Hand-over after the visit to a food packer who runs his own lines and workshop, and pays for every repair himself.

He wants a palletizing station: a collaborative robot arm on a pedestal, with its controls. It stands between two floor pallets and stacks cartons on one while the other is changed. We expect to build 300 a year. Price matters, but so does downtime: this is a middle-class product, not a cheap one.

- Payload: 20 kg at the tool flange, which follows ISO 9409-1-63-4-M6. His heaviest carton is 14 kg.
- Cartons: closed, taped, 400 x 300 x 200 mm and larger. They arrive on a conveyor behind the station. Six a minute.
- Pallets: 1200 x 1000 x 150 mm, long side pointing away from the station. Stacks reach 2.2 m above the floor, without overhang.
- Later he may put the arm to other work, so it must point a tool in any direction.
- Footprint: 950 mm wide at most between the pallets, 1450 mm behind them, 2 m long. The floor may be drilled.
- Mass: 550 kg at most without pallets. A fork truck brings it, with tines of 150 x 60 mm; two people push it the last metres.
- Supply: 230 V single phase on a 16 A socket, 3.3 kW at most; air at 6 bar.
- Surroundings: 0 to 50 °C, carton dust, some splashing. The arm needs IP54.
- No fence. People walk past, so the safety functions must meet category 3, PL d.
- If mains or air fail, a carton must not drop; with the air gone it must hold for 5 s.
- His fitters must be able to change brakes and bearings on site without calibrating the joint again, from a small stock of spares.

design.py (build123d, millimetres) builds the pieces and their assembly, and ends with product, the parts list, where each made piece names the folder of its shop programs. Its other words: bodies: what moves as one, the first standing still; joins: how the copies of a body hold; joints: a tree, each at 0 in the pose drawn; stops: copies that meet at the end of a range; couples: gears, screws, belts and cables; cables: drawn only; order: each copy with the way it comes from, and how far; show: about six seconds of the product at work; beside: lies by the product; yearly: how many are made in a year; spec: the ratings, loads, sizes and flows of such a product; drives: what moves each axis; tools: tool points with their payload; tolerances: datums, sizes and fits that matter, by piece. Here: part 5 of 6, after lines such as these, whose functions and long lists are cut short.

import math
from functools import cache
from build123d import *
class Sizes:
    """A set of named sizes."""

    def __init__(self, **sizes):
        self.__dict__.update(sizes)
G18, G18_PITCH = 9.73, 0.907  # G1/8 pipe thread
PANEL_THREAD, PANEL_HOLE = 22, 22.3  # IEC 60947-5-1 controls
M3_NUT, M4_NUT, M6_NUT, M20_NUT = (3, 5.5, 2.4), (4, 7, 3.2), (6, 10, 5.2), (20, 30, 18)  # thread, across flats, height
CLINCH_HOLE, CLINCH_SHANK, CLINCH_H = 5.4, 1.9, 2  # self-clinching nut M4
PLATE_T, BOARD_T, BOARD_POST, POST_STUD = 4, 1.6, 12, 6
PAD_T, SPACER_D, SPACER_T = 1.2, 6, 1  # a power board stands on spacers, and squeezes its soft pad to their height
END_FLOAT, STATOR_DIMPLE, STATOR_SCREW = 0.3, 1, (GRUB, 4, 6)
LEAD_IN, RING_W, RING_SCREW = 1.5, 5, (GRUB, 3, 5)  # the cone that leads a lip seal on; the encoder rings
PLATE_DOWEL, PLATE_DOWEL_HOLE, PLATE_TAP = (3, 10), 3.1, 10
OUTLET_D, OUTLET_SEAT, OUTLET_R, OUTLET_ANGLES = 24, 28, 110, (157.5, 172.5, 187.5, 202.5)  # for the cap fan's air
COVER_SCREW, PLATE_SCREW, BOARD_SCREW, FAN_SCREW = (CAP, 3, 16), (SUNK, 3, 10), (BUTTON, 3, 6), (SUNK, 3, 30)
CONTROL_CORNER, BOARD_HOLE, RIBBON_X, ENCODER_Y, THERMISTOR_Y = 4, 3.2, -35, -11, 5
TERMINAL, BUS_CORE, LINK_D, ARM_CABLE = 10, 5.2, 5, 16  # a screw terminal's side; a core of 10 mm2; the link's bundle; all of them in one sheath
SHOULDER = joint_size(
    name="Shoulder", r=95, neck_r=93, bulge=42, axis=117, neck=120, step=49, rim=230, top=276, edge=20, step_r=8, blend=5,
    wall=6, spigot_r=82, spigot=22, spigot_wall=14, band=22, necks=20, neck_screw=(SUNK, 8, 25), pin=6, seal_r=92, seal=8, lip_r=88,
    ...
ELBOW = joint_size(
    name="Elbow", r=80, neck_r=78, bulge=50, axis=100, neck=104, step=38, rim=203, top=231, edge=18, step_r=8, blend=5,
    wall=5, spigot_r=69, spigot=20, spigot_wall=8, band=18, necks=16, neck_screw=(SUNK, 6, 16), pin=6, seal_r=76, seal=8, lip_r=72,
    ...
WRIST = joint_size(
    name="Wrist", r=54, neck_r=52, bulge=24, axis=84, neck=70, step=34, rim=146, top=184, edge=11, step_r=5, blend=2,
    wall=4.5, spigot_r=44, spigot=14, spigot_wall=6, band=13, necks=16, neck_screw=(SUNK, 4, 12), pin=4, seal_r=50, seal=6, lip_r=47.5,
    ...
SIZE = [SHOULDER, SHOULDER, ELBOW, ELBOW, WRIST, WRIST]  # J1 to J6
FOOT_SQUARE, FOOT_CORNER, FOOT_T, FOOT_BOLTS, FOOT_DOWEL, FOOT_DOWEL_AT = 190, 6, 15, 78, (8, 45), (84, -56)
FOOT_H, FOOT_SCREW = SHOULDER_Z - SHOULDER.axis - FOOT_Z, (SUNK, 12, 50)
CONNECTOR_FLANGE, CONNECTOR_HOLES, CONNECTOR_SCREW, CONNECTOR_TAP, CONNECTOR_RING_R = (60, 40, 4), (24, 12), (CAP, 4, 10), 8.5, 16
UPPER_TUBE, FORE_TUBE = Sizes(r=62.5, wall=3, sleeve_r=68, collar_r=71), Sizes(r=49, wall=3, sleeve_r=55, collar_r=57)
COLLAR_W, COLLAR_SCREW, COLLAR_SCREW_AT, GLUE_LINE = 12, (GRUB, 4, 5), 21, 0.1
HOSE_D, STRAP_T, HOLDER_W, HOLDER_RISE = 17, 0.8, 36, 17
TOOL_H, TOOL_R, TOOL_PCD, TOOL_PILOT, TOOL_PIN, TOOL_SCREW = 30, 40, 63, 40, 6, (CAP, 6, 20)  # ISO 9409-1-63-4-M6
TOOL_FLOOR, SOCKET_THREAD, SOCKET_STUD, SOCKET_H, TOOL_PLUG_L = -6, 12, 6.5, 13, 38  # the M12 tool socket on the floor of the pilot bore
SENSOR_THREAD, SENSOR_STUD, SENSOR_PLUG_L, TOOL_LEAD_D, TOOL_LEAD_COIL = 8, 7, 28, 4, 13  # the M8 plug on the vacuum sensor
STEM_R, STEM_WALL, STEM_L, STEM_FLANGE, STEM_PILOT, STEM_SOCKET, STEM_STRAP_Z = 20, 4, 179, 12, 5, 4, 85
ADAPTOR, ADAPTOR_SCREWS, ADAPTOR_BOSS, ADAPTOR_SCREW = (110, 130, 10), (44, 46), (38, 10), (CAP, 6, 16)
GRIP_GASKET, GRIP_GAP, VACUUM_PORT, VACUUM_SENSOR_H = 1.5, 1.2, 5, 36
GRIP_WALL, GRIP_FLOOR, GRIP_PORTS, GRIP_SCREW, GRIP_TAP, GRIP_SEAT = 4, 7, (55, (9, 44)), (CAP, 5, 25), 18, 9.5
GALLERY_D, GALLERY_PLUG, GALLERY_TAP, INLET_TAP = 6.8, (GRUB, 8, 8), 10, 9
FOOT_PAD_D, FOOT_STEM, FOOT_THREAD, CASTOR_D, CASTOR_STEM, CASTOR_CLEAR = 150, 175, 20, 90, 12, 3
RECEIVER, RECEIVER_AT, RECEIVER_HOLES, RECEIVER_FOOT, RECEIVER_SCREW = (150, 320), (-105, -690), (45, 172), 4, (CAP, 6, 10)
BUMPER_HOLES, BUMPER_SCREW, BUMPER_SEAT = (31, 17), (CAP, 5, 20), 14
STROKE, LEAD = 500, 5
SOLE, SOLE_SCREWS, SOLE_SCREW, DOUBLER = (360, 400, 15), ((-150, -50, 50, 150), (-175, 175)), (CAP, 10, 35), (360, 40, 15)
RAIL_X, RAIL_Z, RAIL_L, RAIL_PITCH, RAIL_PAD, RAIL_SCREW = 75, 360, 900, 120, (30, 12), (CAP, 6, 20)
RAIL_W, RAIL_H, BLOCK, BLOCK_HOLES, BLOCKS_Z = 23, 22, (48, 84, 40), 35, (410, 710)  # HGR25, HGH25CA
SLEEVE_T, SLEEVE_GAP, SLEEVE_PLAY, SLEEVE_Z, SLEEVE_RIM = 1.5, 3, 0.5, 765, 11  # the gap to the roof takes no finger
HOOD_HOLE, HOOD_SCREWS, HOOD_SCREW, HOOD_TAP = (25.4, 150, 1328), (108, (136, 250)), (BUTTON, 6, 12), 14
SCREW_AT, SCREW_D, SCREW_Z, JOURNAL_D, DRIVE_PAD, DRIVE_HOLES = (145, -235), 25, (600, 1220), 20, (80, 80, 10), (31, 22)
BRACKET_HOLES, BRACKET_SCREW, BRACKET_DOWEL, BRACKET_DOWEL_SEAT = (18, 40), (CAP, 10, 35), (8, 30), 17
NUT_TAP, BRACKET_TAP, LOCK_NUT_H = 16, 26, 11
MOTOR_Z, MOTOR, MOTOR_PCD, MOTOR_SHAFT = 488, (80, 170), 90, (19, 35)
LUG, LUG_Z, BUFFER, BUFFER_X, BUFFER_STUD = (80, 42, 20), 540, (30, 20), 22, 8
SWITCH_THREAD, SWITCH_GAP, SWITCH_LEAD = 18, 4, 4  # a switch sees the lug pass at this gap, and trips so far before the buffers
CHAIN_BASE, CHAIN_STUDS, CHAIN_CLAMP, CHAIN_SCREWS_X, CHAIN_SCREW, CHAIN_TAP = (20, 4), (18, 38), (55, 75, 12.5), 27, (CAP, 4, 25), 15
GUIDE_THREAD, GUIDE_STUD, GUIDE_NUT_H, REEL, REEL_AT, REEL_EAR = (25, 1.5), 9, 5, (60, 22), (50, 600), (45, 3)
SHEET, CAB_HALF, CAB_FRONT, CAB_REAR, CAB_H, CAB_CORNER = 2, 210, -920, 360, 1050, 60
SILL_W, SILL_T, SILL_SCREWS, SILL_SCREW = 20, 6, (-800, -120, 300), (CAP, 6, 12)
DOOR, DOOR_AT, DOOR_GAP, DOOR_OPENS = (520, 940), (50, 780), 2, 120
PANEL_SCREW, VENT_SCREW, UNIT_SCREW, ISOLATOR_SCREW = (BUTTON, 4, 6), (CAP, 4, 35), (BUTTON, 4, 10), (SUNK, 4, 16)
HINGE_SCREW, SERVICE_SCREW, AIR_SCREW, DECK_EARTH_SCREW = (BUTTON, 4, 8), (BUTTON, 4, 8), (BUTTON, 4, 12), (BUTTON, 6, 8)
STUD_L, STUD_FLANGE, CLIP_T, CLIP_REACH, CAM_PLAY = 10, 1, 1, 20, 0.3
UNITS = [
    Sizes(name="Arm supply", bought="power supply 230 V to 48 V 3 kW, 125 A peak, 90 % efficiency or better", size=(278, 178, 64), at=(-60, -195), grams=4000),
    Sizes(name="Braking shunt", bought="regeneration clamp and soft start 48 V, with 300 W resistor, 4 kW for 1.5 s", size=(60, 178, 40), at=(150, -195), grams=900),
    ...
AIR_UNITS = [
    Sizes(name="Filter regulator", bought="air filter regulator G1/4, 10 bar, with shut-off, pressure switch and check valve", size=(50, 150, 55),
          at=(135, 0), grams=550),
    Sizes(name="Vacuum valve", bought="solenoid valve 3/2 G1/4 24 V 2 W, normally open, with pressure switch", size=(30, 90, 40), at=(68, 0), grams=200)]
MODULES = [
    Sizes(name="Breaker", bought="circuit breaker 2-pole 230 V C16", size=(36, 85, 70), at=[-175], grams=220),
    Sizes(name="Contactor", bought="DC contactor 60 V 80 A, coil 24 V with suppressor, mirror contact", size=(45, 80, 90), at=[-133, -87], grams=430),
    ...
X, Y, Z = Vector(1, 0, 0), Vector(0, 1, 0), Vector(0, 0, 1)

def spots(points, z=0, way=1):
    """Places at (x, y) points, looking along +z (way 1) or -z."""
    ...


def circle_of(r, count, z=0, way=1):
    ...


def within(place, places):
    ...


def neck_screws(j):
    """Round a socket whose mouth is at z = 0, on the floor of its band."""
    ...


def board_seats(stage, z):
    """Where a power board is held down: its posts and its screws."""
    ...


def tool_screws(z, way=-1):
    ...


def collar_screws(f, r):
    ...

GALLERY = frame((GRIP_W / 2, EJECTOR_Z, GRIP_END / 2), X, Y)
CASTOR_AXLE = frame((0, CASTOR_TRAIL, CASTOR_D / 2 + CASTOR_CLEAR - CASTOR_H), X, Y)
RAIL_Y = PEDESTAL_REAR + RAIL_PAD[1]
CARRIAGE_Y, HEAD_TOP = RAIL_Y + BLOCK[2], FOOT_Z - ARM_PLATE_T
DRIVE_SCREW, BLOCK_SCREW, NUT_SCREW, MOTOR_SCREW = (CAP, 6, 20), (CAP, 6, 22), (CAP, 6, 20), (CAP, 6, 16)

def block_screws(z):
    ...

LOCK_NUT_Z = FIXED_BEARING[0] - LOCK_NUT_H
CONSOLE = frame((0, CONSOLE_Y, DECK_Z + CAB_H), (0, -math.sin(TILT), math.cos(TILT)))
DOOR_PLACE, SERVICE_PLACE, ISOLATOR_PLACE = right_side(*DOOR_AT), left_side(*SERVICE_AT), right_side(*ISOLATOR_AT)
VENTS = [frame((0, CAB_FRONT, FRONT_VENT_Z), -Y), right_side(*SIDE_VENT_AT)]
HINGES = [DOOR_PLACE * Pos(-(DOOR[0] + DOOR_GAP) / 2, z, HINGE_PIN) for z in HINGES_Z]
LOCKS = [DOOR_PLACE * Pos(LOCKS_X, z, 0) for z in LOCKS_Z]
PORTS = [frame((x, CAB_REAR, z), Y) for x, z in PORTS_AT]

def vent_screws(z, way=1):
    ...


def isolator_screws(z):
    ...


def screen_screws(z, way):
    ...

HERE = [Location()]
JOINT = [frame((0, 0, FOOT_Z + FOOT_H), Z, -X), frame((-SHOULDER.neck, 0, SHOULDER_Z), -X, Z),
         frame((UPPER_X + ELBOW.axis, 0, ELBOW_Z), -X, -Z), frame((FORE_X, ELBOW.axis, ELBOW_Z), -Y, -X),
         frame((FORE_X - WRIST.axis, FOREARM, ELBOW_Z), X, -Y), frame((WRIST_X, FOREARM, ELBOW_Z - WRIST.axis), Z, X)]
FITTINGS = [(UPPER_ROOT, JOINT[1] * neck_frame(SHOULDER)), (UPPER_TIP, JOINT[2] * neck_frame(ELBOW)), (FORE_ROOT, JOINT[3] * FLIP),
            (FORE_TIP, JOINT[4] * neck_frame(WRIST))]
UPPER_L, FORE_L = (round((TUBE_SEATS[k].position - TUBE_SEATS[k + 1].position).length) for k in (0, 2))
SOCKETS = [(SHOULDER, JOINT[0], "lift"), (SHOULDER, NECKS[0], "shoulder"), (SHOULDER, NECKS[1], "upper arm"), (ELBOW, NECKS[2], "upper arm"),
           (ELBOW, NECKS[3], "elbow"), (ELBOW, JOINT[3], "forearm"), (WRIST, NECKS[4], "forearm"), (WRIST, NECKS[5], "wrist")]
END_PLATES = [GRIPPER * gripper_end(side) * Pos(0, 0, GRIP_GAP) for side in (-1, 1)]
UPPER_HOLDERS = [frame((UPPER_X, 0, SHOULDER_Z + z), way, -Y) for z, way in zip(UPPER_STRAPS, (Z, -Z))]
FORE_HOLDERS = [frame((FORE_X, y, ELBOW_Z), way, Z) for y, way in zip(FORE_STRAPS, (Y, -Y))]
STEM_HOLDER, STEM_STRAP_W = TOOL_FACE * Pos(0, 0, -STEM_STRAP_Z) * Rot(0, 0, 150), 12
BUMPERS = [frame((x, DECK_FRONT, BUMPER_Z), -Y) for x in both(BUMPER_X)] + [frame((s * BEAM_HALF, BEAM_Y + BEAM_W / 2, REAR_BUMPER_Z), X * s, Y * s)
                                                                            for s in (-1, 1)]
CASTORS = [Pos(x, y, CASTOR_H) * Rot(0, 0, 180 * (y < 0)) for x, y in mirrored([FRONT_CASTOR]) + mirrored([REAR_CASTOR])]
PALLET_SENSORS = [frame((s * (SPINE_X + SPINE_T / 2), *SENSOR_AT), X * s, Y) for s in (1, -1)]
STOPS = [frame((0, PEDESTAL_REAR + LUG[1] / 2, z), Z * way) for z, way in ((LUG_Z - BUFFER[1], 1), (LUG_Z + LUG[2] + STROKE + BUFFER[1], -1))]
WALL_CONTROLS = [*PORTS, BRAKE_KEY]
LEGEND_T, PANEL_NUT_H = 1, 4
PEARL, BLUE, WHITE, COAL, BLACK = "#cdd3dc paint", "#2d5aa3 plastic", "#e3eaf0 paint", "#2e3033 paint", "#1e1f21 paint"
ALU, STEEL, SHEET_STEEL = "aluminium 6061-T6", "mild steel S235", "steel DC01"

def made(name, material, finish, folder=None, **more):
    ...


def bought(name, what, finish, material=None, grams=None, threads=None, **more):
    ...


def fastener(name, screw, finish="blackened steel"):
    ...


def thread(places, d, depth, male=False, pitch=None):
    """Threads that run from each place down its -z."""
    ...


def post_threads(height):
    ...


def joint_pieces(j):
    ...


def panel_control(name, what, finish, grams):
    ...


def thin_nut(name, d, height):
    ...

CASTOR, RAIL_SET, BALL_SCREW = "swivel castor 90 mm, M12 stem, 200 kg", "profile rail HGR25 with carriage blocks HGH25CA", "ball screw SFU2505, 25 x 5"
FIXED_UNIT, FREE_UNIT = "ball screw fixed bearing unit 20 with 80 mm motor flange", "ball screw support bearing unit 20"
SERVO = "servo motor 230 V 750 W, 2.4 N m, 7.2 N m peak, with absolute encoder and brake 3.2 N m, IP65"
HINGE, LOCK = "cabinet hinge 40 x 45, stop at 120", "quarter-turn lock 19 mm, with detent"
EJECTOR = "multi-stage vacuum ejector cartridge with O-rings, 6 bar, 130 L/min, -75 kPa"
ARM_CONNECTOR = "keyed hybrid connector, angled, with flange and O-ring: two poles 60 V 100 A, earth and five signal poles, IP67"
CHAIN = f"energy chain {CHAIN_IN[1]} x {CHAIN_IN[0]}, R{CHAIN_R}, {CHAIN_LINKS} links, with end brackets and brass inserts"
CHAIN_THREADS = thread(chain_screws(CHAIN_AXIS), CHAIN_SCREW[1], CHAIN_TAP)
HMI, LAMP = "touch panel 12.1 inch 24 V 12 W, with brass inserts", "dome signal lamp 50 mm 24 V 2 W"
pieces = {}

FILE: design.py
for more in [
        *[made(name, STEEL, COAL) for name in ("Deck", "Front skirt", "Side skirt", "Spine", "Inner rib", "Outer rib", "Doubler", "Rear beam", "Beam cap",
                                               "Front foot plate", "Pallet stop", "Pallet spacer",
                                               "Rear foot plate", "Bumper block", "Pedestal sole", "Pedestal", "Rail pad", "Drive pad", "Stop bracket")],
        *[made(name, SHEET_STEEL, BLACK) for name in ("Sleeve half", "Sleeve lid")],
        *[made(f"{link} hose rail", "aluminium 6063-T6", BLACK) for link in ("Upper arm", "Forearm")],
        *[made(name, STEEL, PEARL) for name in ("Lift plate", "Column", "Ear rib", "Stop lug", "Column head")],
        *[made(name, SHEET_STEEL, WHITE) for name in ("Cabinet wrap", "Cabinet top", "Rear wall", "Door jamb", "Door", "Service panel")],
        *[made(name, STEEL, WHITE) for name in ("Sill", "Door stiffener", "Backplate post", "Chain trough")],
        *[made(name, "aluminium 5052-H32", "#3566b0 paint") for name in ("Button plate", "Lamp plate")],
        *[made(name, ALU, "#2b2d2f paint") for name in ("Upper arm root fitting", "Upper arm tip fitting", "Forearm root fitting", "Forearm tip fitting")],
        *[made(name, ALU, "aluminium") for name in ("Tool flange", "Stem flange", "Stem", "Gripper adaptor", "Arm plate")],
        *[made(name, ALU, "#55565a paint") for name in ("Gripper inlet plate", "Gripper exhaust plate")],
        *[made(name, "FR4", "#1d6b3a plastic") for name in ("Main power board", "Wrist power board", "Control board")],
        *[made(name, "silicone", "#8fa3b8 plastic") for name in ("Main thermal pad", "Wrist thermal pad")],
        made("Nut bracket", STEEL, "blackened steel"), made("Cable hood", SHEET_STEEL, "#45484e paint"),
        made("Backplate", "galvanised steel DX51D", "zinc steel"),
        made("Arm foot", "aluminium A356", PEARL), made("Gripper body", "aluminium 6063-T6", "aluminium"), made("Gripper gasket", "rubber NBR", "black rubber"),
        made("Forearm band", "rubber EPDM", "#2b2d2f plastic", "elbow_band"),
        *map(joint_pieces, (SHOULDER, ELBOW, WRIST)),
        *[fastener(name, screw) for name, screw in (
            ("Bumper screw", BUMPER_SCREW), ("Sole screw", SOLE_SCREW), ("Rail screw", RAIL_SCREW), ("Block screw", BLOCK_SCREW), ("Hood screw", HOOD_SCREW),
            ("Bearing unit screw", DRIVE_SCREW), ("Ball nut screw", NUT_SCREW), ("Nut bracket screw", BRACKET_SCREW), ("Lift motor screw", MOTOR_SCREW),
            ("Sill screw", SILL_SCREW), ("Motor cover screw", COVER_SCREW), ("Plate screw", PLATE_SCREW), ("Reader screw", PLATE_SCREW),
            ("Fan screw", FAN_SCREW), ("Stator screw", STATOR_SCREW), ("Encoder ring screw", RING_SCREW), ("Rotor ring screw", RING_SCREW),
            ("Receiver screw", RECEIVER_SCREW),
            ("Collar screw", COLLAR_SCREW), ("Adaptor screw", ADAPTOR_SCREW), ("End plate screw", GRIP_SCREW), ("Gallery plug", GALLERY_PLUG))],
        *[fastener(name, screw, "stainless steel") for name, screw in (
            ("Hinge screw", HINGE_SCREW), ("Lock cam screw", PANEL_SCREW), ("Service panel screw", SERVICE_SCREW), ("Vent screw", VENT_SCREW),
            ("Isolator screw", ISOLATOR_SCREW), ("Air unit screw", AIR_SCREW), ("Deck earth screw", DECK_EARTH_SCREW),
            ("Screen screw", PANEL_SCREW), ("Backplate screw", HOOD_SCREW), ("Unit screw", UNIT_SCREW), ("Top hat rail screw", PANEL_SCREW),
            ("Earth screw", PANEL_SCREW),
            ("Foot screw", FOOT_SCREW), ("Main board screw", BOARD_SCREW), ("Wrist board screw", BOARD_SCREW), ("Control board screw", BOARD_SCREW),
            ("Tool screw", TOOL_SCREW), ("Connector screw", CONNECTOR_SCREW), ("Chain clamp screw", CHAIN_SCREW))],
        *[bought(name, f"levelling foot M20, swivel pad 150{holes}", "chrome", "steel", 1400, thread([Pos(0, 0, FOOT_STEM)], FOOT_THREAD, FOOT_STEM - 50, True))
          for name, holes in (("Levelling foot", ""), ("Anchor foot", " with two anchor holes"))],
        bought("Foot sole", "non-slip sole 148 x 3, self-adhesive, 80 Shore A", "black rubber", "rubber NBR"),
        bought("Air receiver", "air receiver 5 L, 10 bar, with feet, drain and relief valve", "#2d5aa3 paint", "steel", 2600),
        bought("Foot nut", "ISO4032 M20", "zinc steel"), bought("Air unit nut", "ISO4032 M4", "zinc steel"), bought("Fan nut", "ISO4032 M3", "zinc steel"),
        *[bought(name, "ISO4032 M6", "zinc steel") for name in ("Earth nut", "Clip nut", "Chain nut")], bought("Door switch nut", "ISO4032 M4", "zinc steel"),
        bought("Foot weld nut", "weld nut M20, plain", "steel", STEEL, threads=thread([Pos(0, 0, M20_NUT[2])], FOOT_THREAD, M20_NUT[2])),
        *[bought(name, "self-clinching nut M4, knurled", "zinc steel", "steel", threads=thread([Pos(0, 0, CLINCH_H)], 4, CLINCH_H + CLINCH_SHANK))
          for name in ("Hinge nut", "Service panel nut")],
        *[bought(name, f"weld stud M6 x {STUD_L}", "copper", STEEL, threads=thread([Pos(0, 0, STUD_FLANGE + STUD_L)], 6, STUD_L, True))
          for name in ("Earth stud", "Clip stud", "Chain stud")],
        *[bought(name, f"P-clip {bore} for M6", "black plastic", "PA6") for name, bore in (("Cable clip", ARM_CABLE), ("Hose clip", HOSE_D))],
        bought("Air outlet", f"push-in vent {OUTLET_D} with filter mat, IP54", "#cdd3dc plastic", "rubber EPDM"),
        bought("Castor stem", CASTOR, "zinc steel", "steel", 200, thread([Pos(0, 0, 26)], CASTOR_STEM, 26, True)),
        bought("Castor fork", CASTOR, "zinc steel", "steel", 320),
        bought("Castor wheel", CASTOR, "black plastic", "PA6", 200),
        bought("Castor spacer", "spacer 13 x 40 x 14", "zinc steel", "steel"),
        bought("Pallet sensor", "photoelectric sensor M18 24 V, diffuse, 400 mm", "steel", "brass", 45, thread(HERE, 18, 50, True, 1)),
        bought("Limit switch", "inductive limit switch M18 24 V, flush, 8 mm", "steel", "brass", 55, thread(HERE, SWITCH_THREAD, 50, True, 1)),
        thin_nut("Pallet sensor nut", 18, 4), thin_nut("Limit switch nut", SWITCH_THREAD, 4), thin_nut("Lock nut", 19, 4),
        thin_nut("Panel nut", PANEL_THREAD, PANEL_NUT_H),
        *[bought(name, "push-in grommet 11 x 18", "black rubber", "rubber EPDM") for name in ("Deck grommet", "Pedestal grommet")],
        bought("Hose guide", "sliding guide for conduit NW17, M25 x 1.5", "black plastic", "acetal (POM)",
               threads=thread(HERE, GUIDE_THREAD[0], GUIDE_STUD, True, GUIDE_THREAD[1])),
        bought("Hose guide nut", "lock nut M25 x 1.5", "black plastic", "PA6-GF30",
               threads=thread([Pos(0, 0, GUIDE_NUT_H)], GUIDE_THREAD[0], GUIDE_NUT_H, pitch=GUIDE_THREAD[1])),
        bought("Hose reel", "spring reel 8 N, 1 m of cord, with a runner for conduit NW17", "black plastic", "PA6-GF30", 120),
        bought("Energy chain", CHAIN, "black plastic", "PA6-GF30", 690, CHAIN_THREADS),
        bought("Chain end", CHAIN, "black plastic", "PA6-GF30", 70, CHAIN_THREADS),
        bought("Chain clamp", "strain relief bar for a chain 57 wide", "black plastic", "PA6-GF30"),
        bought("Door switch", "coded RFID safety switch 24 V, two channels, PL e, 10 mm", "#f2dc1e plastic", "PBT-GF30", 60),
        bought("Door switch actuator", "coded actuator for an RFID safety switch", "#f2dc1e plastic", "PBT-GF30", 30),
        bought("Door switch stud", f"weld stud M4 x {STUD_L}", "copper", STEEL, threads=thread([Pos(0, 0, STUD_FLANGE + STUD_L)], 4, STUD_L, True)),
        bought("Pallet", "plastic pallet 1200 x 1000 x 150", "#4f8be0 plastic", "HDPE", 15000, prop=True),
        bought("Buffer", "rubber buffer 30 x 20 with M8 stud, 70 Shore A", "black rubber", "rubber NR", 35, thread(HERE, BUFFER_STUD, 15, True)),
        bought("Profile rail", RAIL_SET, "steel", "steel", 2900),
        bought("Rail block", RAIL_SET, "steel", "steel", 510, thread(block_screws(BLOCK[2]), 6, 9)),
        bought("Fixed bearing unit", FIXED_UNIT, "blackened steel", "steel", 1450, thread(circle_of(MOTOR_PCD / 2, 4, MOTOR_Z, -1), 6, 12)),
        bought("Fixed bearing inner ring", FIXED_UNIT, "steel", "steel", 110),
        bought("Support bearing unit", FREE_UNIT, "blackened steel", "steel", 800), bought("Support bearing inner ring", FREE_UNIT, "steel", "steel", 70),
        bought("Ball screw", BALL_SCREW, "steel", "steel", 2400, thread([Pos(0, 0, LOCK_NUT_Z + LOCK_NUT_H + 1)], JOURNAL_D, LOCK_NUT_H + 1, True, 1)),
        bought("Ball nut", BALL_SCREW, "steel", "steel", 430),
        bought("Bearing lock nut", "self-locking bearing nut M20 x 1", "blackened steel", "steel",
               threads=thread([Pos(0, 0, LOCK_NUT_H)], JOURNAL_D, LOCK_NUT_H, pitch=1)),
        bought("Coupling", "clamp hub disc coupling 19 x 15, 17 N m", "aluminium", "aluminium", 130),
        bought("Lift motor", SERVO, "black paint", "aluminium", 3400), bought("Lift motor shaft", SERVO, "steel", "steel", 210),
        bought("Hinge frame leaf", HINGE, "chrome", "zinc", 30), bought("Hinge door leaf", HINGE, "chrome", "zinc", 20),
        bought("Lock body", LOCK, "chrome", "zinc", 28, thread(HERE, 19, 14, True, 1)),
        bought("Lock spindle", LOCK, "chrome", "zinc", 14, thread(spots([(0, 0)], -16.5, -1), 4, 8)),
        bought("Lock cam", "cranked cam 45 for quarter-turn locks", "zinc steel", "steel"),
        bought("Door pull", "snap-in recessed pull 30 x 94", "#9aa3ab plastic", "ABS"),
        bought("Vent", "louvred filter unit 150, with brass inserts", "#e9eef3 plastic", "ABS", 140, thread(vent_screws(0, -1), 4, 5.5)),
        bought("Cabinet fan", "fan 120 x 28, 24 V 5 W", "black plastic", "PBT-GF30", 180),
        bought("Cap fan", "fan 80 x 15, 12 V 1.5 W", "black plastic", "PBT-GF30", 60),
        bought("Fan guard", "fan filter guard 80", "#274c8c plastic", "ABS", 18),
        *[bought(name, "lockable isolator handle 64, with detent", "#b02a22 plastic", "PA6-GF30", 30) for name in ("Isolator plate", "Isolator handle")],
        bought("Isolator switch", "isolator switch 2-pole 230 V 25 A", "grey plastic", "PA6-GF30 V0", 160, thread(isolator_screws(-SHEET), 4, 11)),
        bought("Touch screen", HMI, "#26292b plastic", "ABS", 1700, thread(screen_screws(0, -1), 4, 5.5)),
        bought("Screen glass", HMI, "#55575f plastic", "glass", 180),
        bought("Screen tape", HMI, "black rubber", "foam"),
        bought("Stop legend", "legend ring 60 for stop buttons", "#f2dc1e plastic", "PC"),
        panel_control("Emergency stop button", "emergency stop button 22 mm, two NC contacts", "#e0161c plastic", 70),
        panel_control("Push button", "push button 22 mm 24 V", "stainless steel", 35),
        panel_control("Lamp base", LAMP, "#34373b plastic", 55), bought("Lamp dome", LAMP, "#eef3f8 plastic", "PC", 15),
        panel_control("Mains inlet", "mains inlet plug 3-pole 250 V 20 A, IP65, with its lead potted in", "black plastic", 60),
        panel_control("Air inlet", "bulkhead quick coupling for air, NW 7.2, M22 x 1", "brass", 70),
        panel_control("Network socket", "panel socket RJ45, 22 mm, with cap", "black plastic", 30),
        *[panel_control(f"{name} socket", f"panel socket M12 {poles}-pole 24 V, 22 mm", "black plastic", 35)
          for name, poles in (("Conveyor", 12), ("Scanner", 8))],
        panel_control("Brake release switch", "key switch 22 mm 24 V, spring return, two NO contacts", "chrome", 60),
        *[bought(u.name, u.bought, "#8d9298 paint", "aluminium", u.grams) for u in UNITS + AIR_UNITS],
        *[bought(m.name, m.bought, "#c9ccce plastic", "PA6-GF30 V0", m.grams) for m in MODULES],
        bought("Top hat rail", "DIN rail 35 x 7.5, 400 long", "zinc steel", "steel"),
        bought("Foot dowel", f"ISO2338 {FOOT_DOWEL[0]}x{FOOT_DOWEL[1]}", "steel"), bought("Tool dowel", f"ISO2338 {TOOL_PIN}x16", "steel"),
        *[bought(name, "ISO2338 {}x{}".format(*size), "steel") for name, size in (("Plate dowel", PLATE_DOWEL), ("Nut bracket dowel", BRACKET_DOWEL))],
        bought("Foot connector", ARM_CONNECTOR, "steel", "zinc", 260), bought("Arm plug", ARM_CONNECTOR, "steel", "zinc", 190),
        bought("Connector O-ring", ARM_CONNECTOR, "black rubber", "rubber NBR"),
        *[bought(f"{j.stage.name} cable bush", f"ribbed push-in cable bush {2 * (j.tube_r - j.tube_wall):g}", "white plastic", "PA6") for j in (SHOULDER, WRIST)],
        bought("Board spacer", f"spacer washer {BOARD_HOLE} x {SPACER_D} x {SPACER_T}", "stainless steel", "stainless steel 304"),
        bought("Board post", f"hexagon post M3 x {BOARD_POST}, male-female", "brass", "brass", threads=post_threads(BOARD_POST)),
        bought("Upper arm tube", f"carbon fibre tube 125 x 119, {UPPER_L} long", "#2e3133 plastic", "carbon fibre", 1010),
        bought("Forearm tube", f"carbon fibre tube 98 x 92, {FORE_L} long", "#2e3133 plastic", "carbon fibre", 860),
        *[bought(f"{link} strap", f"band clamp {size}", finish, "stainless steel 304", flexible=True)
          for link, size, finish in (("Upper arm", "125 x 30", "#c2c7d0 paint"), ("Forearm", "98 x 20", "#c2c7d0 paint"), ("Stem", "40 x 12", BLACK))],
        *[bought(f"{link} hose holder", f"conduit holder NW17 for a {2 * r:g} tube", "black plastic", "PA6")
          for link, r in (("Upper arm", UPPER_TUBE.r), ("Forearm", FORE_TUBE.r), ("Stem", STEM_R))],
        bought("Hose nipple", "push-in swivel elbow G1/8", "black plastic", "brass", 14, thread(HERE, G18, 6, True, G18_PITCH)),
        bought("Ejector", EJECTOR, "grey plastic", "PA6-GF30", 70), bought("Ejector O-ring", EJECTOR, "black rubber", "rubber NBR"),
        bought("Vacuum sensor", "vacuum sensor M5 with sealing ring, to -100 kPa, 48 V, CAN, with M8 pins", "steel", "brass", 25,
               thread(HERE, VACUUM_PORT, GRIP_WALL, True) + thread([Pos(0, 0, VACUUM_SENSOR_H + SENSOR_STUD)], SENSOR_THREAD, SENSOR_STUD, True, 1)),
        bought("Tool socket", "panel socket M12 5-pole 60 V 4 A with sealing ring and leads, IP67", "steel", "brass", 16,
               thread(HERE, SOCKET_THREAD, SOCKET_STUD, True, 1) + thread([Pos(0, 0, SOCKET_H)], SOCKET_THREAD, SOCKET_H - 4, pitch=1)),
        bought("Tool plug", "cable plug M12 5-pole 60 V, straight", "black plastic", "PA6", 14, thread(HERE, SOCKET_THREAD, 8, True, 1)),
        bought("Sensor plug", "cable socket M8 4-pole 60 V, straight", "black plastic", "PA6", 6,
               thread([Pos(0, 0, SENSOR_STUD + 1)], SENSOR_THREAD, SENSOR_STUD + 1, pitch=1)),
        bought("Suction cup", "bellows suction cup 42 mm with sealed G1/8 nipple and check valve", "#474a58 plastic", "rubber NBR", 22,
               thread(spots([(0, 0)], 0), G18, 6, True, G18_PITCH))]:
    pieces |= more


# ================================================================ the product: bodies, joins and order
def named(piece, first, last=None):
    return [f"{piece}-{n}" for n in range(first, (last or first) + 1)]

def joint_copies(k):
    """The names of joint k's copies."""
    j, second = SIZE[k], k % 2
    own = lambda piece, each=1: named(f"{j.name} {piece}", second * each + 1, (second + 1) * each)
    shared = lambda piece, each=1, n=k: named(piece, n * each + 1, (n + 1) * each)
    staged = lambda piece, each=1: shared(f"{j.stage.name} {piece}", each, k % 4)
    fanned = lambda piece, each=1: shared(piece, each) if j.fan else []
    spacers = [sum(len(board_seats(size.stage, 0)) for size in SIZE[:n]) for n in (k, k + 1)]
    return Sizes(
        housing=own("housing"), cap=own("cap"), gasket=own("cap gasket"), cap_screws=own("cap screw", 4),
        flange=["Tool flange-1"] if k == 5 else own("output flange"),
        out_screws=own("output screw", 8), dowel=own("output dowel"), seal=own("output seal"), tube=own("cable tube"), inner=own("output bearing inner ring"),
        outer=own("output bearing outer ring"), spline=own("circular spline"), flex=own("flexspline"), wave=own("wave generator"),
        bolts=own("reducer screw", j.bolts),
        carrier=own("motor carrier"), shaft_seal=own("shaft seal"), stator=own("stator"), rotor=own("rotor"), shaft=own("rotor shaft"), keys=own("key", 2),
        rings_in=own("rotor bearing inner ring", 2), rings_out=own("rotor bearing outer ring", 2), spring=own("wave washer"), cover=own("motor cover"),
        brake=own("brake"),
        disc=own("brake disc"), brake_screws=own("brake screw", 3), rotor_ring=own("rotor encoder ring"), output_ring=own("output encoder ring"),
        reader=own("encoder reader"), o_ring=own("reducer O-ring"), shim=own("bearing shim"), rotor_screw=shared("Rotor ring screw"),
        spacers=named("Board spacer", spacers[0] + 1, spacers[1]),
        hub=own("brake hub"), inner_seal=own("inner seal"), ring_screw=shared("Encoder ring screw"),
        plate_dowels=shared("Plate dowel", 2), plate=own("board plate"), bush=own("tail bush"), cover_screws=shared("Motor cover screw", 4),
        plate_screws=shared("Plate screw", 4),
        stator_screw=shared("Stator screw"), reader_screws=shared("Reader screw", 2), pad=staged("thermal pad"), power=staged("power board"),
        cable_bushes=staged("cable bush", 2), power_screws=staged("board screw", len(j.stage.screws)),
        board_posts=shared("Board post", 4), control=shared("Control board"), control_screws=shared("Control board screw", 4),
        fan=fanned("Cap fan"), guard=fanned("Fan guard"), fan_screws=fanned("Fan screw", 4), fan_nuts=fanned("Fan nut", 4),
        outlets=fanned("Air outlet", len(OUTLET_ANGLES)))


def way(place, direction=Z):
    """A direction of a place, in the product's frame."""
    return [round(v, 5) + 0 for v in (place * Pos(*direction)).position - place.position]


def put(copies, direction, travel):
    return {"put": [copies] if isinstance(copies, str) else copies, "from": list(direction), "travel": travel}


def led(copies, *moves):
    """Comes in round a corner; the moves lead from its place outward."""
    return {**first(copies), "path": [list(move) for move in moves]}


def first(copy):
    return {"put": [copy] if isinstance(copy, str) else copy}


def wound(copy):
    return {**first(copy), "in_place": "wound"}


def group(name, steps, direction=None, travel=0):
    """Built aside, then put in."""
    return [{"group": name, "steps": steps}, put(f"@{name}", direction, travel) if direction else first(f"@{name}")]


def one_by_one(copies, places, travel):
    return [put(copy, way(p), travel) for copy, p in zip(copies, places)]


def joint_steps(k):
    """Both bearings are pressed on the bare rotor, by their inner rings; it then slides through the stator into the carrier's bore and the shaft seal.
    The wave generator is pressed on while the shaft's rear end can stand on an anvil; the flexspline is then slid over it."""
    j, c, name = SIZE[k], joint_copies(k), f"J{k + 1}"
    rear, front, side, far = way(JOINT[k]), way(JOINT[k], -Z), way(JOINT[k], X), j.top + 40
    rotor = [first(c.shaft), put(c.rotor, rear, 120), put(c.rings_in[1:] + c.rings_out[1:], rear, 70),
             put(c.rings_in[:1] + c.rings_out[:1], front, 50), put(c.inner_seal, front, 20)]
    motor = [first(c.carrier), put(c.shaft_seal, front, 30), put(c.stator, rear, 80), put(c.stator_screw, side, 20),
             *group(f"{name} rotor", rotor, rear, 120), put(c.shim, rear, 50), put(c.spring, rear, 50), put(c.cover, rear, 60),
             put(c.cover_screws + c.plate_dowels, rear, 60),
             led(c.keys[0], Vector(side) * 6, Vector(front) * 40), put(c.wave, front, 40), put(c.keys[1], side, 90), put(c.hub, rear, 50),
             put(c.brake + c.disc, rear, 50), put(c.brake_screws, rear, 50), put(c.rotor_ring, rear, 20), put(c.rotor_screw, side, 60),
             put(c.o_ring, front, 30)]
    flange = [first(c.flange), put(c.dowel, rear, 30), put(c.tube, rear, 30), put(c.cable_bushes[0], front, 50)]
    plate = [first(c.plate), put(c.bush, rear, 20), put(c.reader, front, 20), put(c.reader_screws, rear, 20)]
    return [first(c.housing), pin_step(HOUSING_SOCKET[k]), *[put(c.outlets, front, 70)] * j.fan,
            *group(f"{name} motor", motor, front, far), put(c.inner + c.outer + c.spline + c.flex, front, 100), put(c.bolts, front, 110),
            put(c.seal, front, 30), *group(f"{name} flange", flange, front, far), put(c.out_screws, front, 70), put(c.output_ring, rear, 70),
            put(c.ring_screw, way(JOINT[k], -X), j.r + j.bulge),
            *group(f"{name} plate", plate, rear, 70), put(c.plate_screws + c.cable_bushes[1:], rear, 60), put(c.pad, rear, 60), put(c.spacers, rear, 60),
            put(c.power, rear, 60), put(c.power_screws + c.board_posts, rear, 60), put(c.control, rear, 50), put(c.control_screws, rear, 50)]


def cap_steps(k):
    """The caps go on last, once the cores are threaded and plugged."""
    j, c, rear, front = SIZE[k], joint_copies(k), way(JOINT[k]), way(JOINT[k], -Z)
    cap = [first(c.cap), put(c.fan, front, 140), put(c.guard, rear, 20), put(c.fan_screws, rear, 40), put(c.fan_nuts, front, 140)]
    return [put(c.gasket, rear, 120), *(group(f"J{k + 1} cap", cap, rear, 140) if j.fan else [put(c.cap, rear, 120)]), put(c.cap_screws, rear, 110)]


BANDS = named("Shoulder band", 1, 3) + named("Elbow band", 1, 2) + ["Forearm band-1"] + named("Wrist band", 1, 2)
BAND_SEATS = ["Arm foot-1", "Shoulder housing-1", "Shoulder housing-2", "Elbow housing-1", "Elbow housing-2", "Forearm root fitting-1", "Wrist housing-1",
              "Wrist housing-2"]
PINS = named("Shoulder clocking pin", 1, 3) + named("Elbow clocking pin", 1, 3) + named("Wrist clocking pin", 1, 2)
HOUSING_SOCKET = [1, 2, 3, 4, 6, 7]


def pin_step(n):
    return put(PINS[n], way(SOCKETS[n][1], X), 25)


def socket_copies(n):
    j = SOCKETS[n][0]
    before = sum(size is j for size, _, _ in SOCKETS[:n])
    return named(f"{j.name} neck screw", before * j.necks + 1, (before + 1) * j.necks)


def socket_steps(n):
    j, place, _ = SOCKETS[n]
    return [*one_by_one(socket_copies(n), within(place, neck_screws(j)), 25), wound(BANDS[n])]


def link_steps(link, n):
    """A tube bonded into its two fittings, in a jig that holds them by their pilots and their clocking slots or pin; the collar screws centre it."""
    along = way(FITTINGS[n][1])
    places = [place * p for f, place in FITTINGS[n:n + 2] for p in collar_screws(f, f.tube.r)]
    return [first(f"{link} root fitting-1"), put(f"{link} tube-1", along, 60), put(f"{link} tip fitting-1", along, 100),
            *one_by_one(named("Collar screw", 4 * n + 1, 4 * n + 8), places, 20)]


LINKS = ["lift", "shoulder", "upper arm", "elbow", "forearm", "wrist", "tool"]
CASE = ["shoulder", "upper arm", "upper arm", "elbow", "forearm", "wrist"]  # the body that each joint's housing belongs to
OUTPUT = ["lift", "shoulder", "elbow", "forearm", "wrist", "tool"]
GRIPPER_COPIES = [*(f"{name}-1" for name in ("Tool dowel", "Stem flange", "Stem", "Gripper adaptor", "Gripper body", "Gripper inlet plate",
                                             "Gripper exhaust plate", "Gallery plug",
                                            "Hose nipple", "Vacuum sensor", "Stem strap", "Stem hose holder", "Tool socket", "Tool plug", "Sensor plug")),
                  *named("Tool screw", 1, 4), *named("Adaptor screw", 1, 4),
                  *named("Gripper gasket", 1, 2), *named("End plate screw", 1, 8), *named("Ejector", 1, 2), *named("Ejector O-ring", 1, 4),
                  *named("Suction cup", 1, 18)]
bodies = {
    "station": ["Deck-1"],
    "lift": [*(f"{name}-1" for name in ("Lift plate", "Column", "Stop lug", "Column head", "Cable hood", "Hose guide", "Hose guide nut", "Ball nut", "Nut bracket",
                                        "Arm plate", "Arm foot", "Foot connector", "Connector O-ring", "Arm plug", "Sleeve lid", "Chain end", "Chain clamp",
                                        "Hose clip", "Hose reel")),
             *[copy for name in ("Sleeve half", "Ear rib", "Nut bracket dowel", "Foot dowel", "Chain stud", "Chain nut", "Chain clamp screw")
               for copy in named(name, 1, 2)],
             *[copy for name in ("Rail block", "Hood screw", "Ball nut screw", "Nut bracket screw", "Foot screw", "Connector screw") for copy in named(name, 1, 4)],
             *named("Block screw", 1, 16), *named("Clip stud", 2, 4), *named("Clip nut", 2, 4), "Cable clip-2"],
    "lift screw": ["Ball screw-1", "Fixed bearing inner ring-1", "Support bearing inner ring-1", "Bearing lock nut-1", "Coupling-1", "Lift motor shaft-1"],
    "shoulder": [], "elbow": [], "wrist": [], "tool": GRIPPER_COPIES,
    **{link.lower(): [f"{link} root fitting-1", f"{link} tube-1", f"{link} tip fitting-1", *named("Collar screw", n + 1, n + 8), *named(f"{link} strap", 1, 2),
                      *named(f"{link} hose holder", 1, 2), f"{link} hose rail-1"]
       for link, n in (("Upper arm", 0), ("Forearm", 8))},
    "door": ["Door-1", "Door pull-1", *named("Door stiffener", 1, 2), *named("Hinge door leaf", 1, 3), *named("Hinge screw", 7, 12), *named("Lock body", 1, 2),
             *named("Lock nut", 1, 2), *named("Hinge nut", 7, 12), "Earth stud-2", "Earth nut-2",
             "Door switch actuator-1", *named("Door switch stud", 3, 4), *named("Door switch nut", 3, 4)],
    "isolator": ["Isolator handle-1"],
    **{f"castor {part} {n}": [f"Castor {part}-{n}"] for n in range(1, 5) for part in ("fork", "wheel")},
    **{f"lock {n}": [f"Lock spindle-{n}", f"Lock cam-{n}", f"Lock cam screw-{n}"] for n in (1, 2)}}
BASE_PIECES = ["Front skirt-1", "Rear beam-1", *named("Side skirt", 1, 2), *named("Spine", 1, 2), *named("Inner rib", 1, 4), *named("Outer rib", 1, 8),
               *named("Doubler", 1, 2)]
FOOT_COPIES = named("Levelling foot", 1, 2) + named("Anchor foot", 1, 2)
# Welds are MAG fillets on the frame and the lift, TIG on the cabinet, the sleeve and the stem; studs are shot on.
# The stem is welded in a jig, with pins through its flange's screw holes and the adaptor's key holes.
# Screws in metal are set with medium thread locker, but for the earth screws; the gallery plug with thread sealant.
# Each output flange is set on its reducer with flange sealant.
joins = [
    *[[copy, "Deck-1", "weld"] for copy in BASE_PIECES],
    *[[f"{a}-{n}", b.format(n), "weld"] for n in (1, 2) for a, b in (
        ("Side skirt", "Front skirt-1"), ("Side skirt", "Rear beam-1"), ("Spine", "Front skirt-1"), ("Spine", "Rear beam-1"), ("Beam cap", "Rear beam-1"),
        ("Front foot plate", "Front skirt-1"), ("Front foot plate", "Side skirt-{}"), ("Front foot plate", "Spine-{}"), ("Rear foot plate", "Rear beam-1"),
        ("Pallet stop", "Rear foot plate-{}"), ("Sleeve half", "Sleeve lid-1"),
        ("Rail pad", "Pedestal-1"), ("Drive pad", "Pedestal-1"), ("Stop bracket", "Pedestal-1"), ("Door stiffener", "Door-1"))],
    *[[f"Inner rib-{n}", f"Spine-{side}", "weld"] for n in range(1, 5) for side in (1, 2)],
    *[[f"Pallet spacer-{n}", f"Side skirt-{1 if n < 3 else 2}", "weld"] for n in range(1, 5)],
    *[[f"Outer rib-{n}", f"{piece}-{2 if n < 5 else 1}", "weld"] for n in range(1, 9) for piece in ("Spine", "Side skirt")],
    ["Pedestal-1", "Pedestal sole-1", "weld"], ["Column-1", "Lift plate-1", "weld"], ["Stop lug-1", "Lift plate-1", "weld"],
         ["Column head-1", "Column-1", "weld"],
    *[[copy, "Cabinet wrap-1", "weld"] for copy in ("Cabinet top-1", "Rear wall-1", "Sill-1", "Door jamb-1", *named("Backplate post", 1, 4))],
    ["Rear wall-1", "Cabinet top-1", "weld"], ["Rear wall-1", "Sill-1", "weld"], ["Stem-1", "Stem flange-1", "weld"], ["Stem-1", "Gripper adaptor-1", "weld"],
    *[[f"Foot weld nut-{n + 1}", f"{'Front' if n < 2 else 'Rear'} foot plate-{n % 2 + 1}", "weld"] for n in range(4)],
    *[[copy, "Cabinet wrap-1", "press"] for copy in named("Hinge nut", 1, 6) + named("Service panel nut", 1, 6)],
    *[[copy, "Door-1", "press"] for copy in named("Hinge nut", 7, 12)],
    *[[f"Earth stud-{n + 1}", f"{sheet}-1", "weld"] for n, sheet in enumerate(("Rear wall", "Door", "Service panel"))],
    *[[copy, seat, "weld"] for seat, copies in (
        ("Rear wall-1", ["Clip stud-1", "Chain trough-1"]), ("Chain trough-1", named("Chain stud", 3, 4)), ("Lift plate-1", named("Ear rib", 1, 2)),
        ("Column-1", named("Ear rib", 1, 2) + named("Clip stud", 2, 4) + named("Chain stud", 1, 2)), ("Sleeve half-2", ["Sleeve half-1"]),
        ("Door jamb-1", named("Door switch stud", 1, 2)), ("Door-1", named("Door switch stud", 3, 4))) for copy in copies],
    *[[dowel, seat, "press"] for dowel in named("Nut bracket dowel", 1, 2) for seat in ("Nut bracket-1", "Lift plate-1")],
    *[[f"Foot sole-{n + 1}", foot, "glue"] for n, foot in enumerate(FOOT_COPIES)],
    *[[pin, seat, "press"] for pin, seat in zip(PINS, BAND_SEATS)],
    ["Fixed bearing inner ring-1", "Ball screw-1", "press"], ["Support bearing inner ring-1", "Ball screw-1", "press"],
    ["Coupling-1", "Ball screw-1", "clamp"], ["Coupling-1", "Lift motor shaft-1", "clamp"], ["Door pull-1", "Door-1", "snap"],
         ["Screen tape-1", "Touch screen-1", "glue"],
    ["Screen glass-1", "Screen tape-1", "glue"],
    *[[f"{m.name}-{n + 1}", "Top hat rail-1", "snap"] for m in MODULES for n in range(len(m.at))],
    *[[f"Foot dowel-{n}", "Column head-1", "press"] for n in (1, 2)], ["Tool dowel-1", "Tool flange-1", "press"],
    *[[f"{link} tube-1", f"{link} {end} fitting-1", "glue"] for link in ("Upper arm", "Forearm") for end in ("root", "tip")],
    # The straps' locks aren't drawn
    *[[f"{link} strap-{n}", other, "clamp"]
      for link, tube, count in (("Upper arm", "Upper arm tube-1", 2), ("Forearm", "Forearm tube-1", 2), ("Stem", "Stem-1", 1))
      for n in range(1, count + 1) for other in (tube, f"{link} hose holder-{n}")],
    *[[band, seat, "press"] for band, seat in zip(BANDS, BAND_SEATS)]]  # the bands are stretched over their seats
# The joints have no stops: these are the controller's limits, and it keeps the arm off the cabinet and off itself
# With the hose fitted it holds J1 within 180 each way, which covers both pallets: that takes 1090 of the 1270 from the hood to the first holder
RANGES = [(-360, 360), (-125, 125), (-250, 70), (-180, 180), (-360, 360), (-360, 360)]  # J3 stands 90 from straight: it turns 160 to each side of that
SPEEDS = [148, 148, 148, 186, 186, 186]  # at these the windings generate 38, 38, 32, 40, 37 and 37 V, of the 45.6 V that a bridge gives
joints = [
    {"name": "lift", "type": "slide", "on": "station", "moves": "lift", "at": [RAIL_X, RAIL_Y + RAIL_H / 2, BLOCKS_Z[0]], "axis": Z, "range": [0, STROKE]},
    {"name": "lift screw", "type": "hinge", "on": "station", "moves": "lift screw", "at": [*SCREW_AT, SCREW_Z[0]], "axis": Z},
    {"name": "door", "type": "hinge", "on": "station", "moves": "door", "at": HINGES[1].position, "axis": -Z, "range": [0, DOOR_OPENS],
     "after": {"lock 1": 90, "lock 2": 90}, "holds_by": "hand"},
    # The isolator and the locks turn through 90, between stops inside them
    {"name": "isolator", "type": "hinge", "on": "station", "moves": "isolator", "at": ISOLATOR_PLACE.position, "axis": X,
     "holds_by": ["Isolator plate-1", "Isolator handle-1"]},
    *[{"name": f"lock {n}", "type": "hinge", "on": "door", "moves": f"lock {n}", "at": LOCKS[n - 1].position, "axis": X,
       "holds_by": [f"Lock body-{n}", f"Lock spindle-{n}"]} for n in (1, 2)],
    *[joint for n, c in enumerate(CASTORS, 1) for joint in (
        {"name": f"swivel {n}", "type": "hinge", "on": "station", "moves": f"castor fork {n}", "at": (c * Pos(0, 0, -13)).position, "axis": Z},
        {"name": f"wheel {n}", "type": "hinge", "on": f"castor fork {n}", "moves": f"castor wheel {n}", "at": (c * CASTOR_AXLE).position, "axis": X})]]
couples = [{"follows": "lift screw", "drive": "lift", "ratio": -360 / LEAD, "between": ["Ball screw-1", "Ball nut-1"], "unit": True}]
drives = [{"joint": "lift", "by": ["Lift motor-1", "Lift motor shaft-1"], "rated": 2600, "peak": 7000, "speed": 200, "brake": True}]
for k, j in enumerate(SIZE):
    c, name = joint_copies(k), f"J{k + 1}"
    spinning = c.shaft + c.rotor + c.keys + c.rings_in + c.wave + c.hub + c.disc + c.rotor_ring + c.rotor_screw + c.inner_seal
    output = c.flange + c.out_screws + c.dowel + c.tube + c.inner + c.flex + c.output_ring + c.ring_screw + c.cable_bushes
    bodies[f"{name} rotor"] = spinning
    bodies[OUTPUT[k]] += output
    bodies[CASE[k]] += [copy for copies in vars(c).values() for copy in copies if copy not in spinning + output]
    joins += [[a, b[0], how] for copies, b, how in (
        (c.rotor + c.rings_in + c.wave + c.inner_seal, c.shaft, "press"), (c.stator, c.carrier, "glue"), (c.shaft_seal, c.carrier, "press"),
        (c.seal, c.housing, "press"), (c.cable_bushes, c.tube, "press"), (c.plate_dowels, c.cover, "press"), (c.outlets, c.housing, "snap"),
        (c.dowel, c.flange, "press"), (c.bush, c.plate, "press"), (c.tube, c.flange, "glue"), (c.gasket, c.housing, "glue"))
              for a in copies]
    axis = {"type": "hinge", "at": (JOINT[k] * Pos(0, 0, j.face + j.race / 2)).position, "axis": way(JOINT[k])}
    joints += [{"name": name, "on": LINKS[k], "moves": LINKS[k + 1], **axis, "range": RANGES[k]},
               {"name": f"{name} rotor", "on": CASE[k], "moves": f"{name} rotor", **axis}]
    couples.append({"follows": f"{name} rotor", "drive": name, "ratio": j.ratio if CASE[k] == LINKS[k + 1] else -j.ratio, "between": c.wave + c.flex,
                    "unit": True})
    drives.append({"joint": name, "by": c.stator + c.rotor, "rated": j.rated, "peak": j.peak, "speed": SPEEDS[k], "brake": True})
for n, (_, _, body) in enumerate(SOCKETS):
    bodies[body] += [*socket_copies(n), BANDS[n], PINS[n]]

UP, DOWN = tuple(Z), tuple(-Z)
base = [first("Deck-1"), *[put(copy, DOWN, 200) for copy in BASE_PIECES],
        *[step for n, plate in enumerate(named("Front foot plate", 1, 2) + named("Rear foot plate", 1, 2))
          for step in group(f"foot plate {n + 1}", [first(plate), put(f"Foot weld nut-{n + 1}", UP, 20)], DOWN, 200)],
        put("Beam cap-1", X, 30), put("Beam cap-2", -X, 30), put(named("Pallet stop", 1, 2), DOWN, 100),
        put(named("Pallet spacer", 1, 2), X, 30), put(named("Pallet spacer", 3, 4), -X, 30),
        put(named("Castor spacer", 1, 2), DOWN, 80), *[put([f"Castor {part}-{n}" for part in ("stem", "fork", "wheel")], DOWN, 100) for n in range(1, 5)],
        *[step for n, foot in enumerate(FOOT_COPIES, 1)
          for step in group(f"foot {n}", [first(foot), put(f"Foot sole-{n}", DOWN, 10), put(f"Foot nut-{n}", UP, 90)], DOWN, 200)],
        *[step for n, b in enumerate(BUMPERS) for step in (put(f"Bumper block-{n + 1}", way(b), 40),
                                                           put(named("Bumper screw", 2 * n + 1, 2 * n + 2), way(b), 40))],
        *[put(f"{piece}-{n + 1}", way(p), 220) for n, p in enumerate(PALLET_SENSORS) for piece in ("Pallet sensor", "Pallet sensor nut")],
        put("Deck grommet-1", UP, 20), put("Deck earth screw-1", UP, 20), put("Air receiver-1", UP, 20), put(named("Receiver screw", 1, 4), UP, 200)]
stop_sets = [*[put(named("Buffer", 2 * n + 1, 2 * n + 2), way(s), 40) for n, s in enumerate(STOPS)], put(named("Limit switch", 1, 2), Y, 100),
             put(named("Limit switch nut", 1, 2), Y, 50), put("Pedestal grommet-1", -Y, 20)]
pedestal = [first("Pedestal sole-1"), put("Pedestal-1", UP, 30), put(named("Rail pad", 1, 2) + named("Stop bracket", 1, 2), Y, 120),
            put(named("Drive pad", 1, 2), X, 100), *stop_sets]
column = [first("Lift plate-1"), put("Column-1", Y, 30), put(named("Ear rib", 1, 2), X, 120), put("Stop lug-1", -Y, 30), put("Column head-1", UP, 30),
          put(named("Clip stud", 2, 4) + named("Chain stud", 1, 2), Y, 20)]
sleeve = [first("Sleeve half-1"), put("Sleeve half-2", -X, 20), put("Sleeve lid-1", UP, 20)]
screw_drive = [first(["Ball screw-1", "Ball nut-1"]), put("Nut bracket-1", UP, 650), put(named("Ball nut screw", 1, 4), DOWN, 130),
               put(["Support bearing unit-1", "Support bearing inner ring-1"], UP, 80),
               put(["Fixed bearing unit-1", "Fixed bearing inner ring-1"], DOWN, 100), put("Bearing lock nut-1", DOWN, 100), put("Coupling-1", DOWN, 80),
               put(["Lift motor-1", "Lift motor shaft-1"], DOWN, 60), put(named("Lift motor screw", 1, 4), DOWN, 200)]
lift = [*group("pedestal", pedestal, UP, 40), put(named("Sole screw", 1, 8), UP, 60),
        put(named("Profile rail", 1, 2), Y, 120), put(named("Rail screw", 1, 16), Y, 120),
        *[put([f"Rail block-{n}", f"Rail block-{n + 2}"], UP, RAIL_L + 40) for n in (1, 2)],
        *group("column", column, Y, 300), put(named("Block screw", 1, 16), Y, 260),
        *group("screw drive", screw_drive, X, 150), put(named("Bearing unit screw", 1, 8), X, 100), put(named("Nut bracket screw", 1, 4), Y, 220),
        put(named("Nut bracket dowel", 1, 2), Y, 220), put(["Cable clip-2", "Hose clip-1", "Hose reel-1"], Y, 30), put(named("Clip nut", 2, 4), Y, 30),
        *group("sleeve", sleeve, UP, HEAD_TOP - SLEEVE_Z + 20)]
backplate = [first("Backplate-1"), put([f"{u.name}-1" for u in UNITS] + ["Top hat rail-1"], -X, 30),
             put(named("Unit screw", 1, 2 * len(UNITS)) + named("Top hat rail screw", 1, 2) + ["Earth screw-1"], -X, 200),
             put([f"{m.name}-{n + 1}" for m in MODULES for n in range(len(m.at))], -X, 200)]
door = [first("Door-1"), put(named("Door stiffener", 1, 2) + named("Hinge nut", 7, 12) + ["Earth stud-2"] + named("Door switch stud", 3, 4), -X, 30),
        put(["Earth nut-2", "Door switch actuator-1"], -X, 30), put(named("Door switch nut", 3, 4), -X, 30), put("Door pull-1", X, 30),
        *[step for n in (1, 2) for step in (put([f"Lock body-{n}", f"Lock spindle-{n}"], X, 30), put(f"Lock nut-{n}", -X, 30))]]
CONSOLE_OUT, CONSOLE_IN = way(CONSOLE), way(CONSOLE, -Z)
rear_wall = [first("Rear wall-1"), put(["Earth stud-1", "Clip stud-1", "Chain trough-1"], -Y, 20), put(named("Chain stud", 3, 4), -Y, 50)]
cabinet = [first("Cabinet wrap-1"), put("Door jamb-1", -X, 100), put(named("Backplate post", 1, 4), -X, 460), put("Sill-1", DOWN, 30),
           put(named("Door switch stud", 1, 2), -X, 20),
           put(named("Hinge nut", 1, 6), -X, 20), put(named("Service panel nut", 1, 6), X, 20),
           *group("rear wall", rear_wall, Y, 60), put("Cabinet top-1", UP, 400),
           put("Cable clip-1", -Y, 20), put(["Earth nut-1", "Clip nut-1"], -Y, 20), put("Door switch-1", -X, 30), put(named("Door switch nut", 1, 2), -X, 30),
           put(["Touch screen-1", "Screen tape-1", "Screen glass-1"], CONSOLE_OUT, 60), put(named("Screen screw", 1, 4), CONSOLE_IN, 60),
           put("Button plate-1", CONSOLE_OUT, 20), put("Stop legend-1", CONSOLE_OUT, 20),
           put(["Emergency stop button-1", *named("Push button", 1, 3)], CONSOLE_OUT, 60), put(named("Panel nut", 1, 4), CONSOLE_IN, 50),
           put("Lamp plate-1", UP, 20), put(named("Push button", 4, 5), UP, 60), *[put([f"Lamp base-{n}", f"Lamp dome-{n}"], UP, 60) for n in (1, 2)],
           put(named("Panel nut", 5, 8), DOWN, 50),
           put([f"{name}-1" for name in ("Mains inlet", "Air inlet", "Network socket", "Conveyor socket", "Scanner socket")], Y, 60),
           put("Brake release switch-1", -X, 60), put(f"Panel nut-{8 + len(WALL_CONTROLS)}", X, 50),
           *[put(nut, -Y, 100) for nut in named("Panel nut", 9, 8 + len(PORTS))], put([f"{u.name}-1" for u in AIR_UNITS], -Y, 100),
           put(named("Air unit screw", 1, 4), Y, 20), put(named("Air unit nut", 1, 4), -Y, 100),
           *[step for n, v in enumerate(VENTS) for step in (put(f"Vent-{n + 1}", way(v), 20), put(f"Cabinet fan-{n + 1}", way(v, -Z), 20),
                                                            put(named("Vent screw", 4 * n + 1, 4 * n + 4), way(v, -Z), 45))],
           put("Isolator switch-1", -X, 60), put(["Isolator plate-1", "Isolator handle-1"], X, 20), put(named("Isolator screw", 1, 4), X, 60),
           *group("backplate", backplate, -X, 460), put(named("Backplate screw", 1, 4), -X, 460),
           *group("door", door, X, 60), *[put([f"Hinge frame leaf-{n}", f"Hinge door leaf-{n}"], X, 20) for n in (1, 2, 3)],
           put(named("Hinge screw", 1, 12), X, 20),
           *[led(f"{piece}-{n}", -X * 50, -Y * 50, -Z * DOOR[1]) for n in (2, 1) for piece in ("Lock cam", "Lock cam screw")]]
stem = [first("Stem-1"), put("Stem flange-1", UP, 20), put("Gripper adaptor-1", DOWN, 20)]
gripper = [first("Gripper body-1"), put("Gripper gasket-1", -X, 20), put("Gripper inlet plate-1", -X, 20), put(named("End plate screw", 1, 4), -X, 40),
           *[put([f"Ejector-{n}", *named("Ejector O-ring", 2 * n - 1, 2 * n)], X, 300) for n in (1, 2)],
           put("Gripper gasket-2", X, 20), put("Gripper exhaust plate-1", X, 20), put(named("End plate screw", 5, 8), X, 40),
           put("Gallery plug-1", way(END_PLATES[0] * GALLERY), 20),
           put(["Hose nipple-1", "Vacuum sensor-1"], UP, 20), put("Sensor plug-1", UP, 20), put(named("Suction cup", 1, 18), DOWN, 20)]
tool_screw_steps = [led(f"Tool screw-{n + 1}", -Z * 30, p.position * 3) for n, p in enumerate(tool_screws(0))]
foot = [first("Arm foot-1"), pin_step(0), put(["Foot connector-1", "Connector O-ring-1"], Y, 20), put(named("Connector screw", 1, 4), Y, 90),
        put("Arm plug-1", DOWN, 20)]
hose_ways = [step for link, places in (("Upper arm", UPPER_HOLDERS), ("Forearm", FORE_HOLDERS)) for step in (
    wound(f"{link} strap-1"), wound(f"{link} strap-2"),
    *group(f"{link} hose way", [first(f"{link} hose holder-1"), put(f"{link} hose rail-1", way(places[0]), 20), put(f"{link} hose holder-2", way(places[0]), 20)],
           way(places[0], X), 40))]
arm = [put(named("Foot dowel", 1, 2), UP, 60), put("Arm plate-1", UP, 80), *group("arm foot", foot, UP, 80), put(named("Foot screw", 1, 4), UP, 180),
       *group("hood", [first("Cable hood-1"), put("Hose guide-1", X, 20), put("Hose guide nut-1", -X, 20)], UP, 160), put(named("Hood screw", 1, 4), UP, 160),
       *group("J1", joint_steps(0), UP, 40), *socket_steps(0), *group("J2", joint_steps(1), -X, 40), *socket_steps(1),
       *group("upper arm", link_steps("Upper arm", 0), UP, 40), *socket_steps(2), *group("J3", joint_steps(2), UP, 40), *socket_steps(3),
       *group("J4", joint_steps(3), X, 40), *socket_steps(4), *group("forearm", [*link_steps("Forearm", 2), pin_step(5)], Y, 40), *socket_steps(5),
       *group("J5", joint_steps(4), Y, 40), *socket_steps(6), *group("J6", joint_steps(5), -X, 40), *socket_steps(7),
       put(["Tool dowel-1", "Tool socket-1"], DOWN, 40), put("Tool plug-1", DOWN, 30), *group("stem", stem, DOWN, 50), *tool_screw_steps,
       *group("gripper", gripper, DOWN, 80), put(named("Adaptor screw", 1, 4), UP, 30),
       *[step for k in range(6) for step in cap_steps(k)], *hose_ways, wound("Stem strap-1"), put("Stem hose holder-1", way(STEM_HOLDER, X), 40)]
chain = [wound(["Energy chain-1", "Chain end-1"]),
         *[led(copies, -Y * 50, -X * 150, -Y * 900, -X * 150) if n else put(copies, Y, 40) for n in (0, 1)
           for copies in (named("Chain nut", 2 * n + 1, 2 * n + 2), f"Chain clamp-{n + 1}", named("Chain clamp screw", 2 * n + 1, 2 * n + 2))]]
service = [*group("service panel", [first("Service panel-1"), put("Earth stud-3", X, 20), put("Earth nut-3", X, 20)], -X, 20),
           put(named("Service panel screw", 1, 6), -X, 20)]
order = [*group("base", base), *lift, *group("cabinet", cabinet, UP, 1150), put(named("Sill screw", 1, 6), DOWN, 40), *chain, *service, *arm,
         put(named("Pallet", 1, 2), -Y, 1200)]


# ================================================================ the product: cables
def waypoint(body, point, direction):
    return [body, [round(v, 2) for v in point], [round(v, 4) for v in direction]]


def cable(d, corners, radius=None, finish="black rubber"):
    """A cable from end to end through corners (body, point), each of them rounded; a third value is that corner's own radius."""
    points, radii = [Vector(c[1]) for c in corners], [c[2] if c[2:] else radius or 3.6 * d for c in corners]
    legs = [b - a for a, b in zip(points, points[1:])]
    ways = [leg.normalized() for leg in legs]
    room = [leg.length / (1 if n in (0, len(legs) - 1) else 2) - 0.25 for n, leg in enumerate(legs)]
    through = [(corners[0][0], points[0], ways[0])]
    for n in range(1, len(legs)):
        reach = min(max(radii[n] * math.tan(math.radians(ways[n - 1].get_angle(ways[n])) / 2), 1), room[n - 1], room[n])
        through += [(corners[n][0], points[n] - ways[n - 1] * reach, ways[n - 1]), (corners[n][0], points[n] + ways[n] * reach, ways[n])]
    through.append((corners[-1][0], points[-1], ways[-1]))
    return {"d": d, "finish": finish, "through": [waypoint(*point) for point in through]}


def on(body, place, *points):
    return [(body, (place * Pos(*p)).position) for p in points]


# What runs from board to board: the link's bundle, and up to J4 the two cores of the bus. at: its place in a bore; pole: its terminal
LINK = Sizes(d=LINK_D, finish="grey rubber", at=(-3, 0), pole=0)
STRANDS = [LINK, *[Sizes(d=BUS_CORE, finish=finish, at=(1.7, 2.8 * side), pole=side) for side, finish in ((1, "red rubber"), (-1, "black rubber"))]]


def strand_at(j, s):
    return s.at if j.stage.bus else (0, 0)


def off_board(j, s, side):
    """The link rises from a power board's inner (side 1) or outer plug. A bus core lies level from its terminal, the inner one's lug on the outer one's."""
    x, y, height = j.stage.bus if s.pole else j.stage.link
    z = j.power + BOARD_T + height
    if s.pole:
        return [(x - side * TERMINAL / 2, s.pole * y, z + s.d * (side > 0))]
    return [(x, side * y, z), (x, side * y, z + 3.3 * s.d)]


def by_shaft(k, s):
    """From joint k's power board, through its hollow shaft and out of its output flange."""
    j = SIZE[k]
    start, (u, v) = off_board(j, s, 1), strand_at(j, s)
    return on(CASE[k], JOINT[k], *start, (u, v, start[-1][2])) + on(OUTPUT[k], JOINT[k], (u, v, -2))
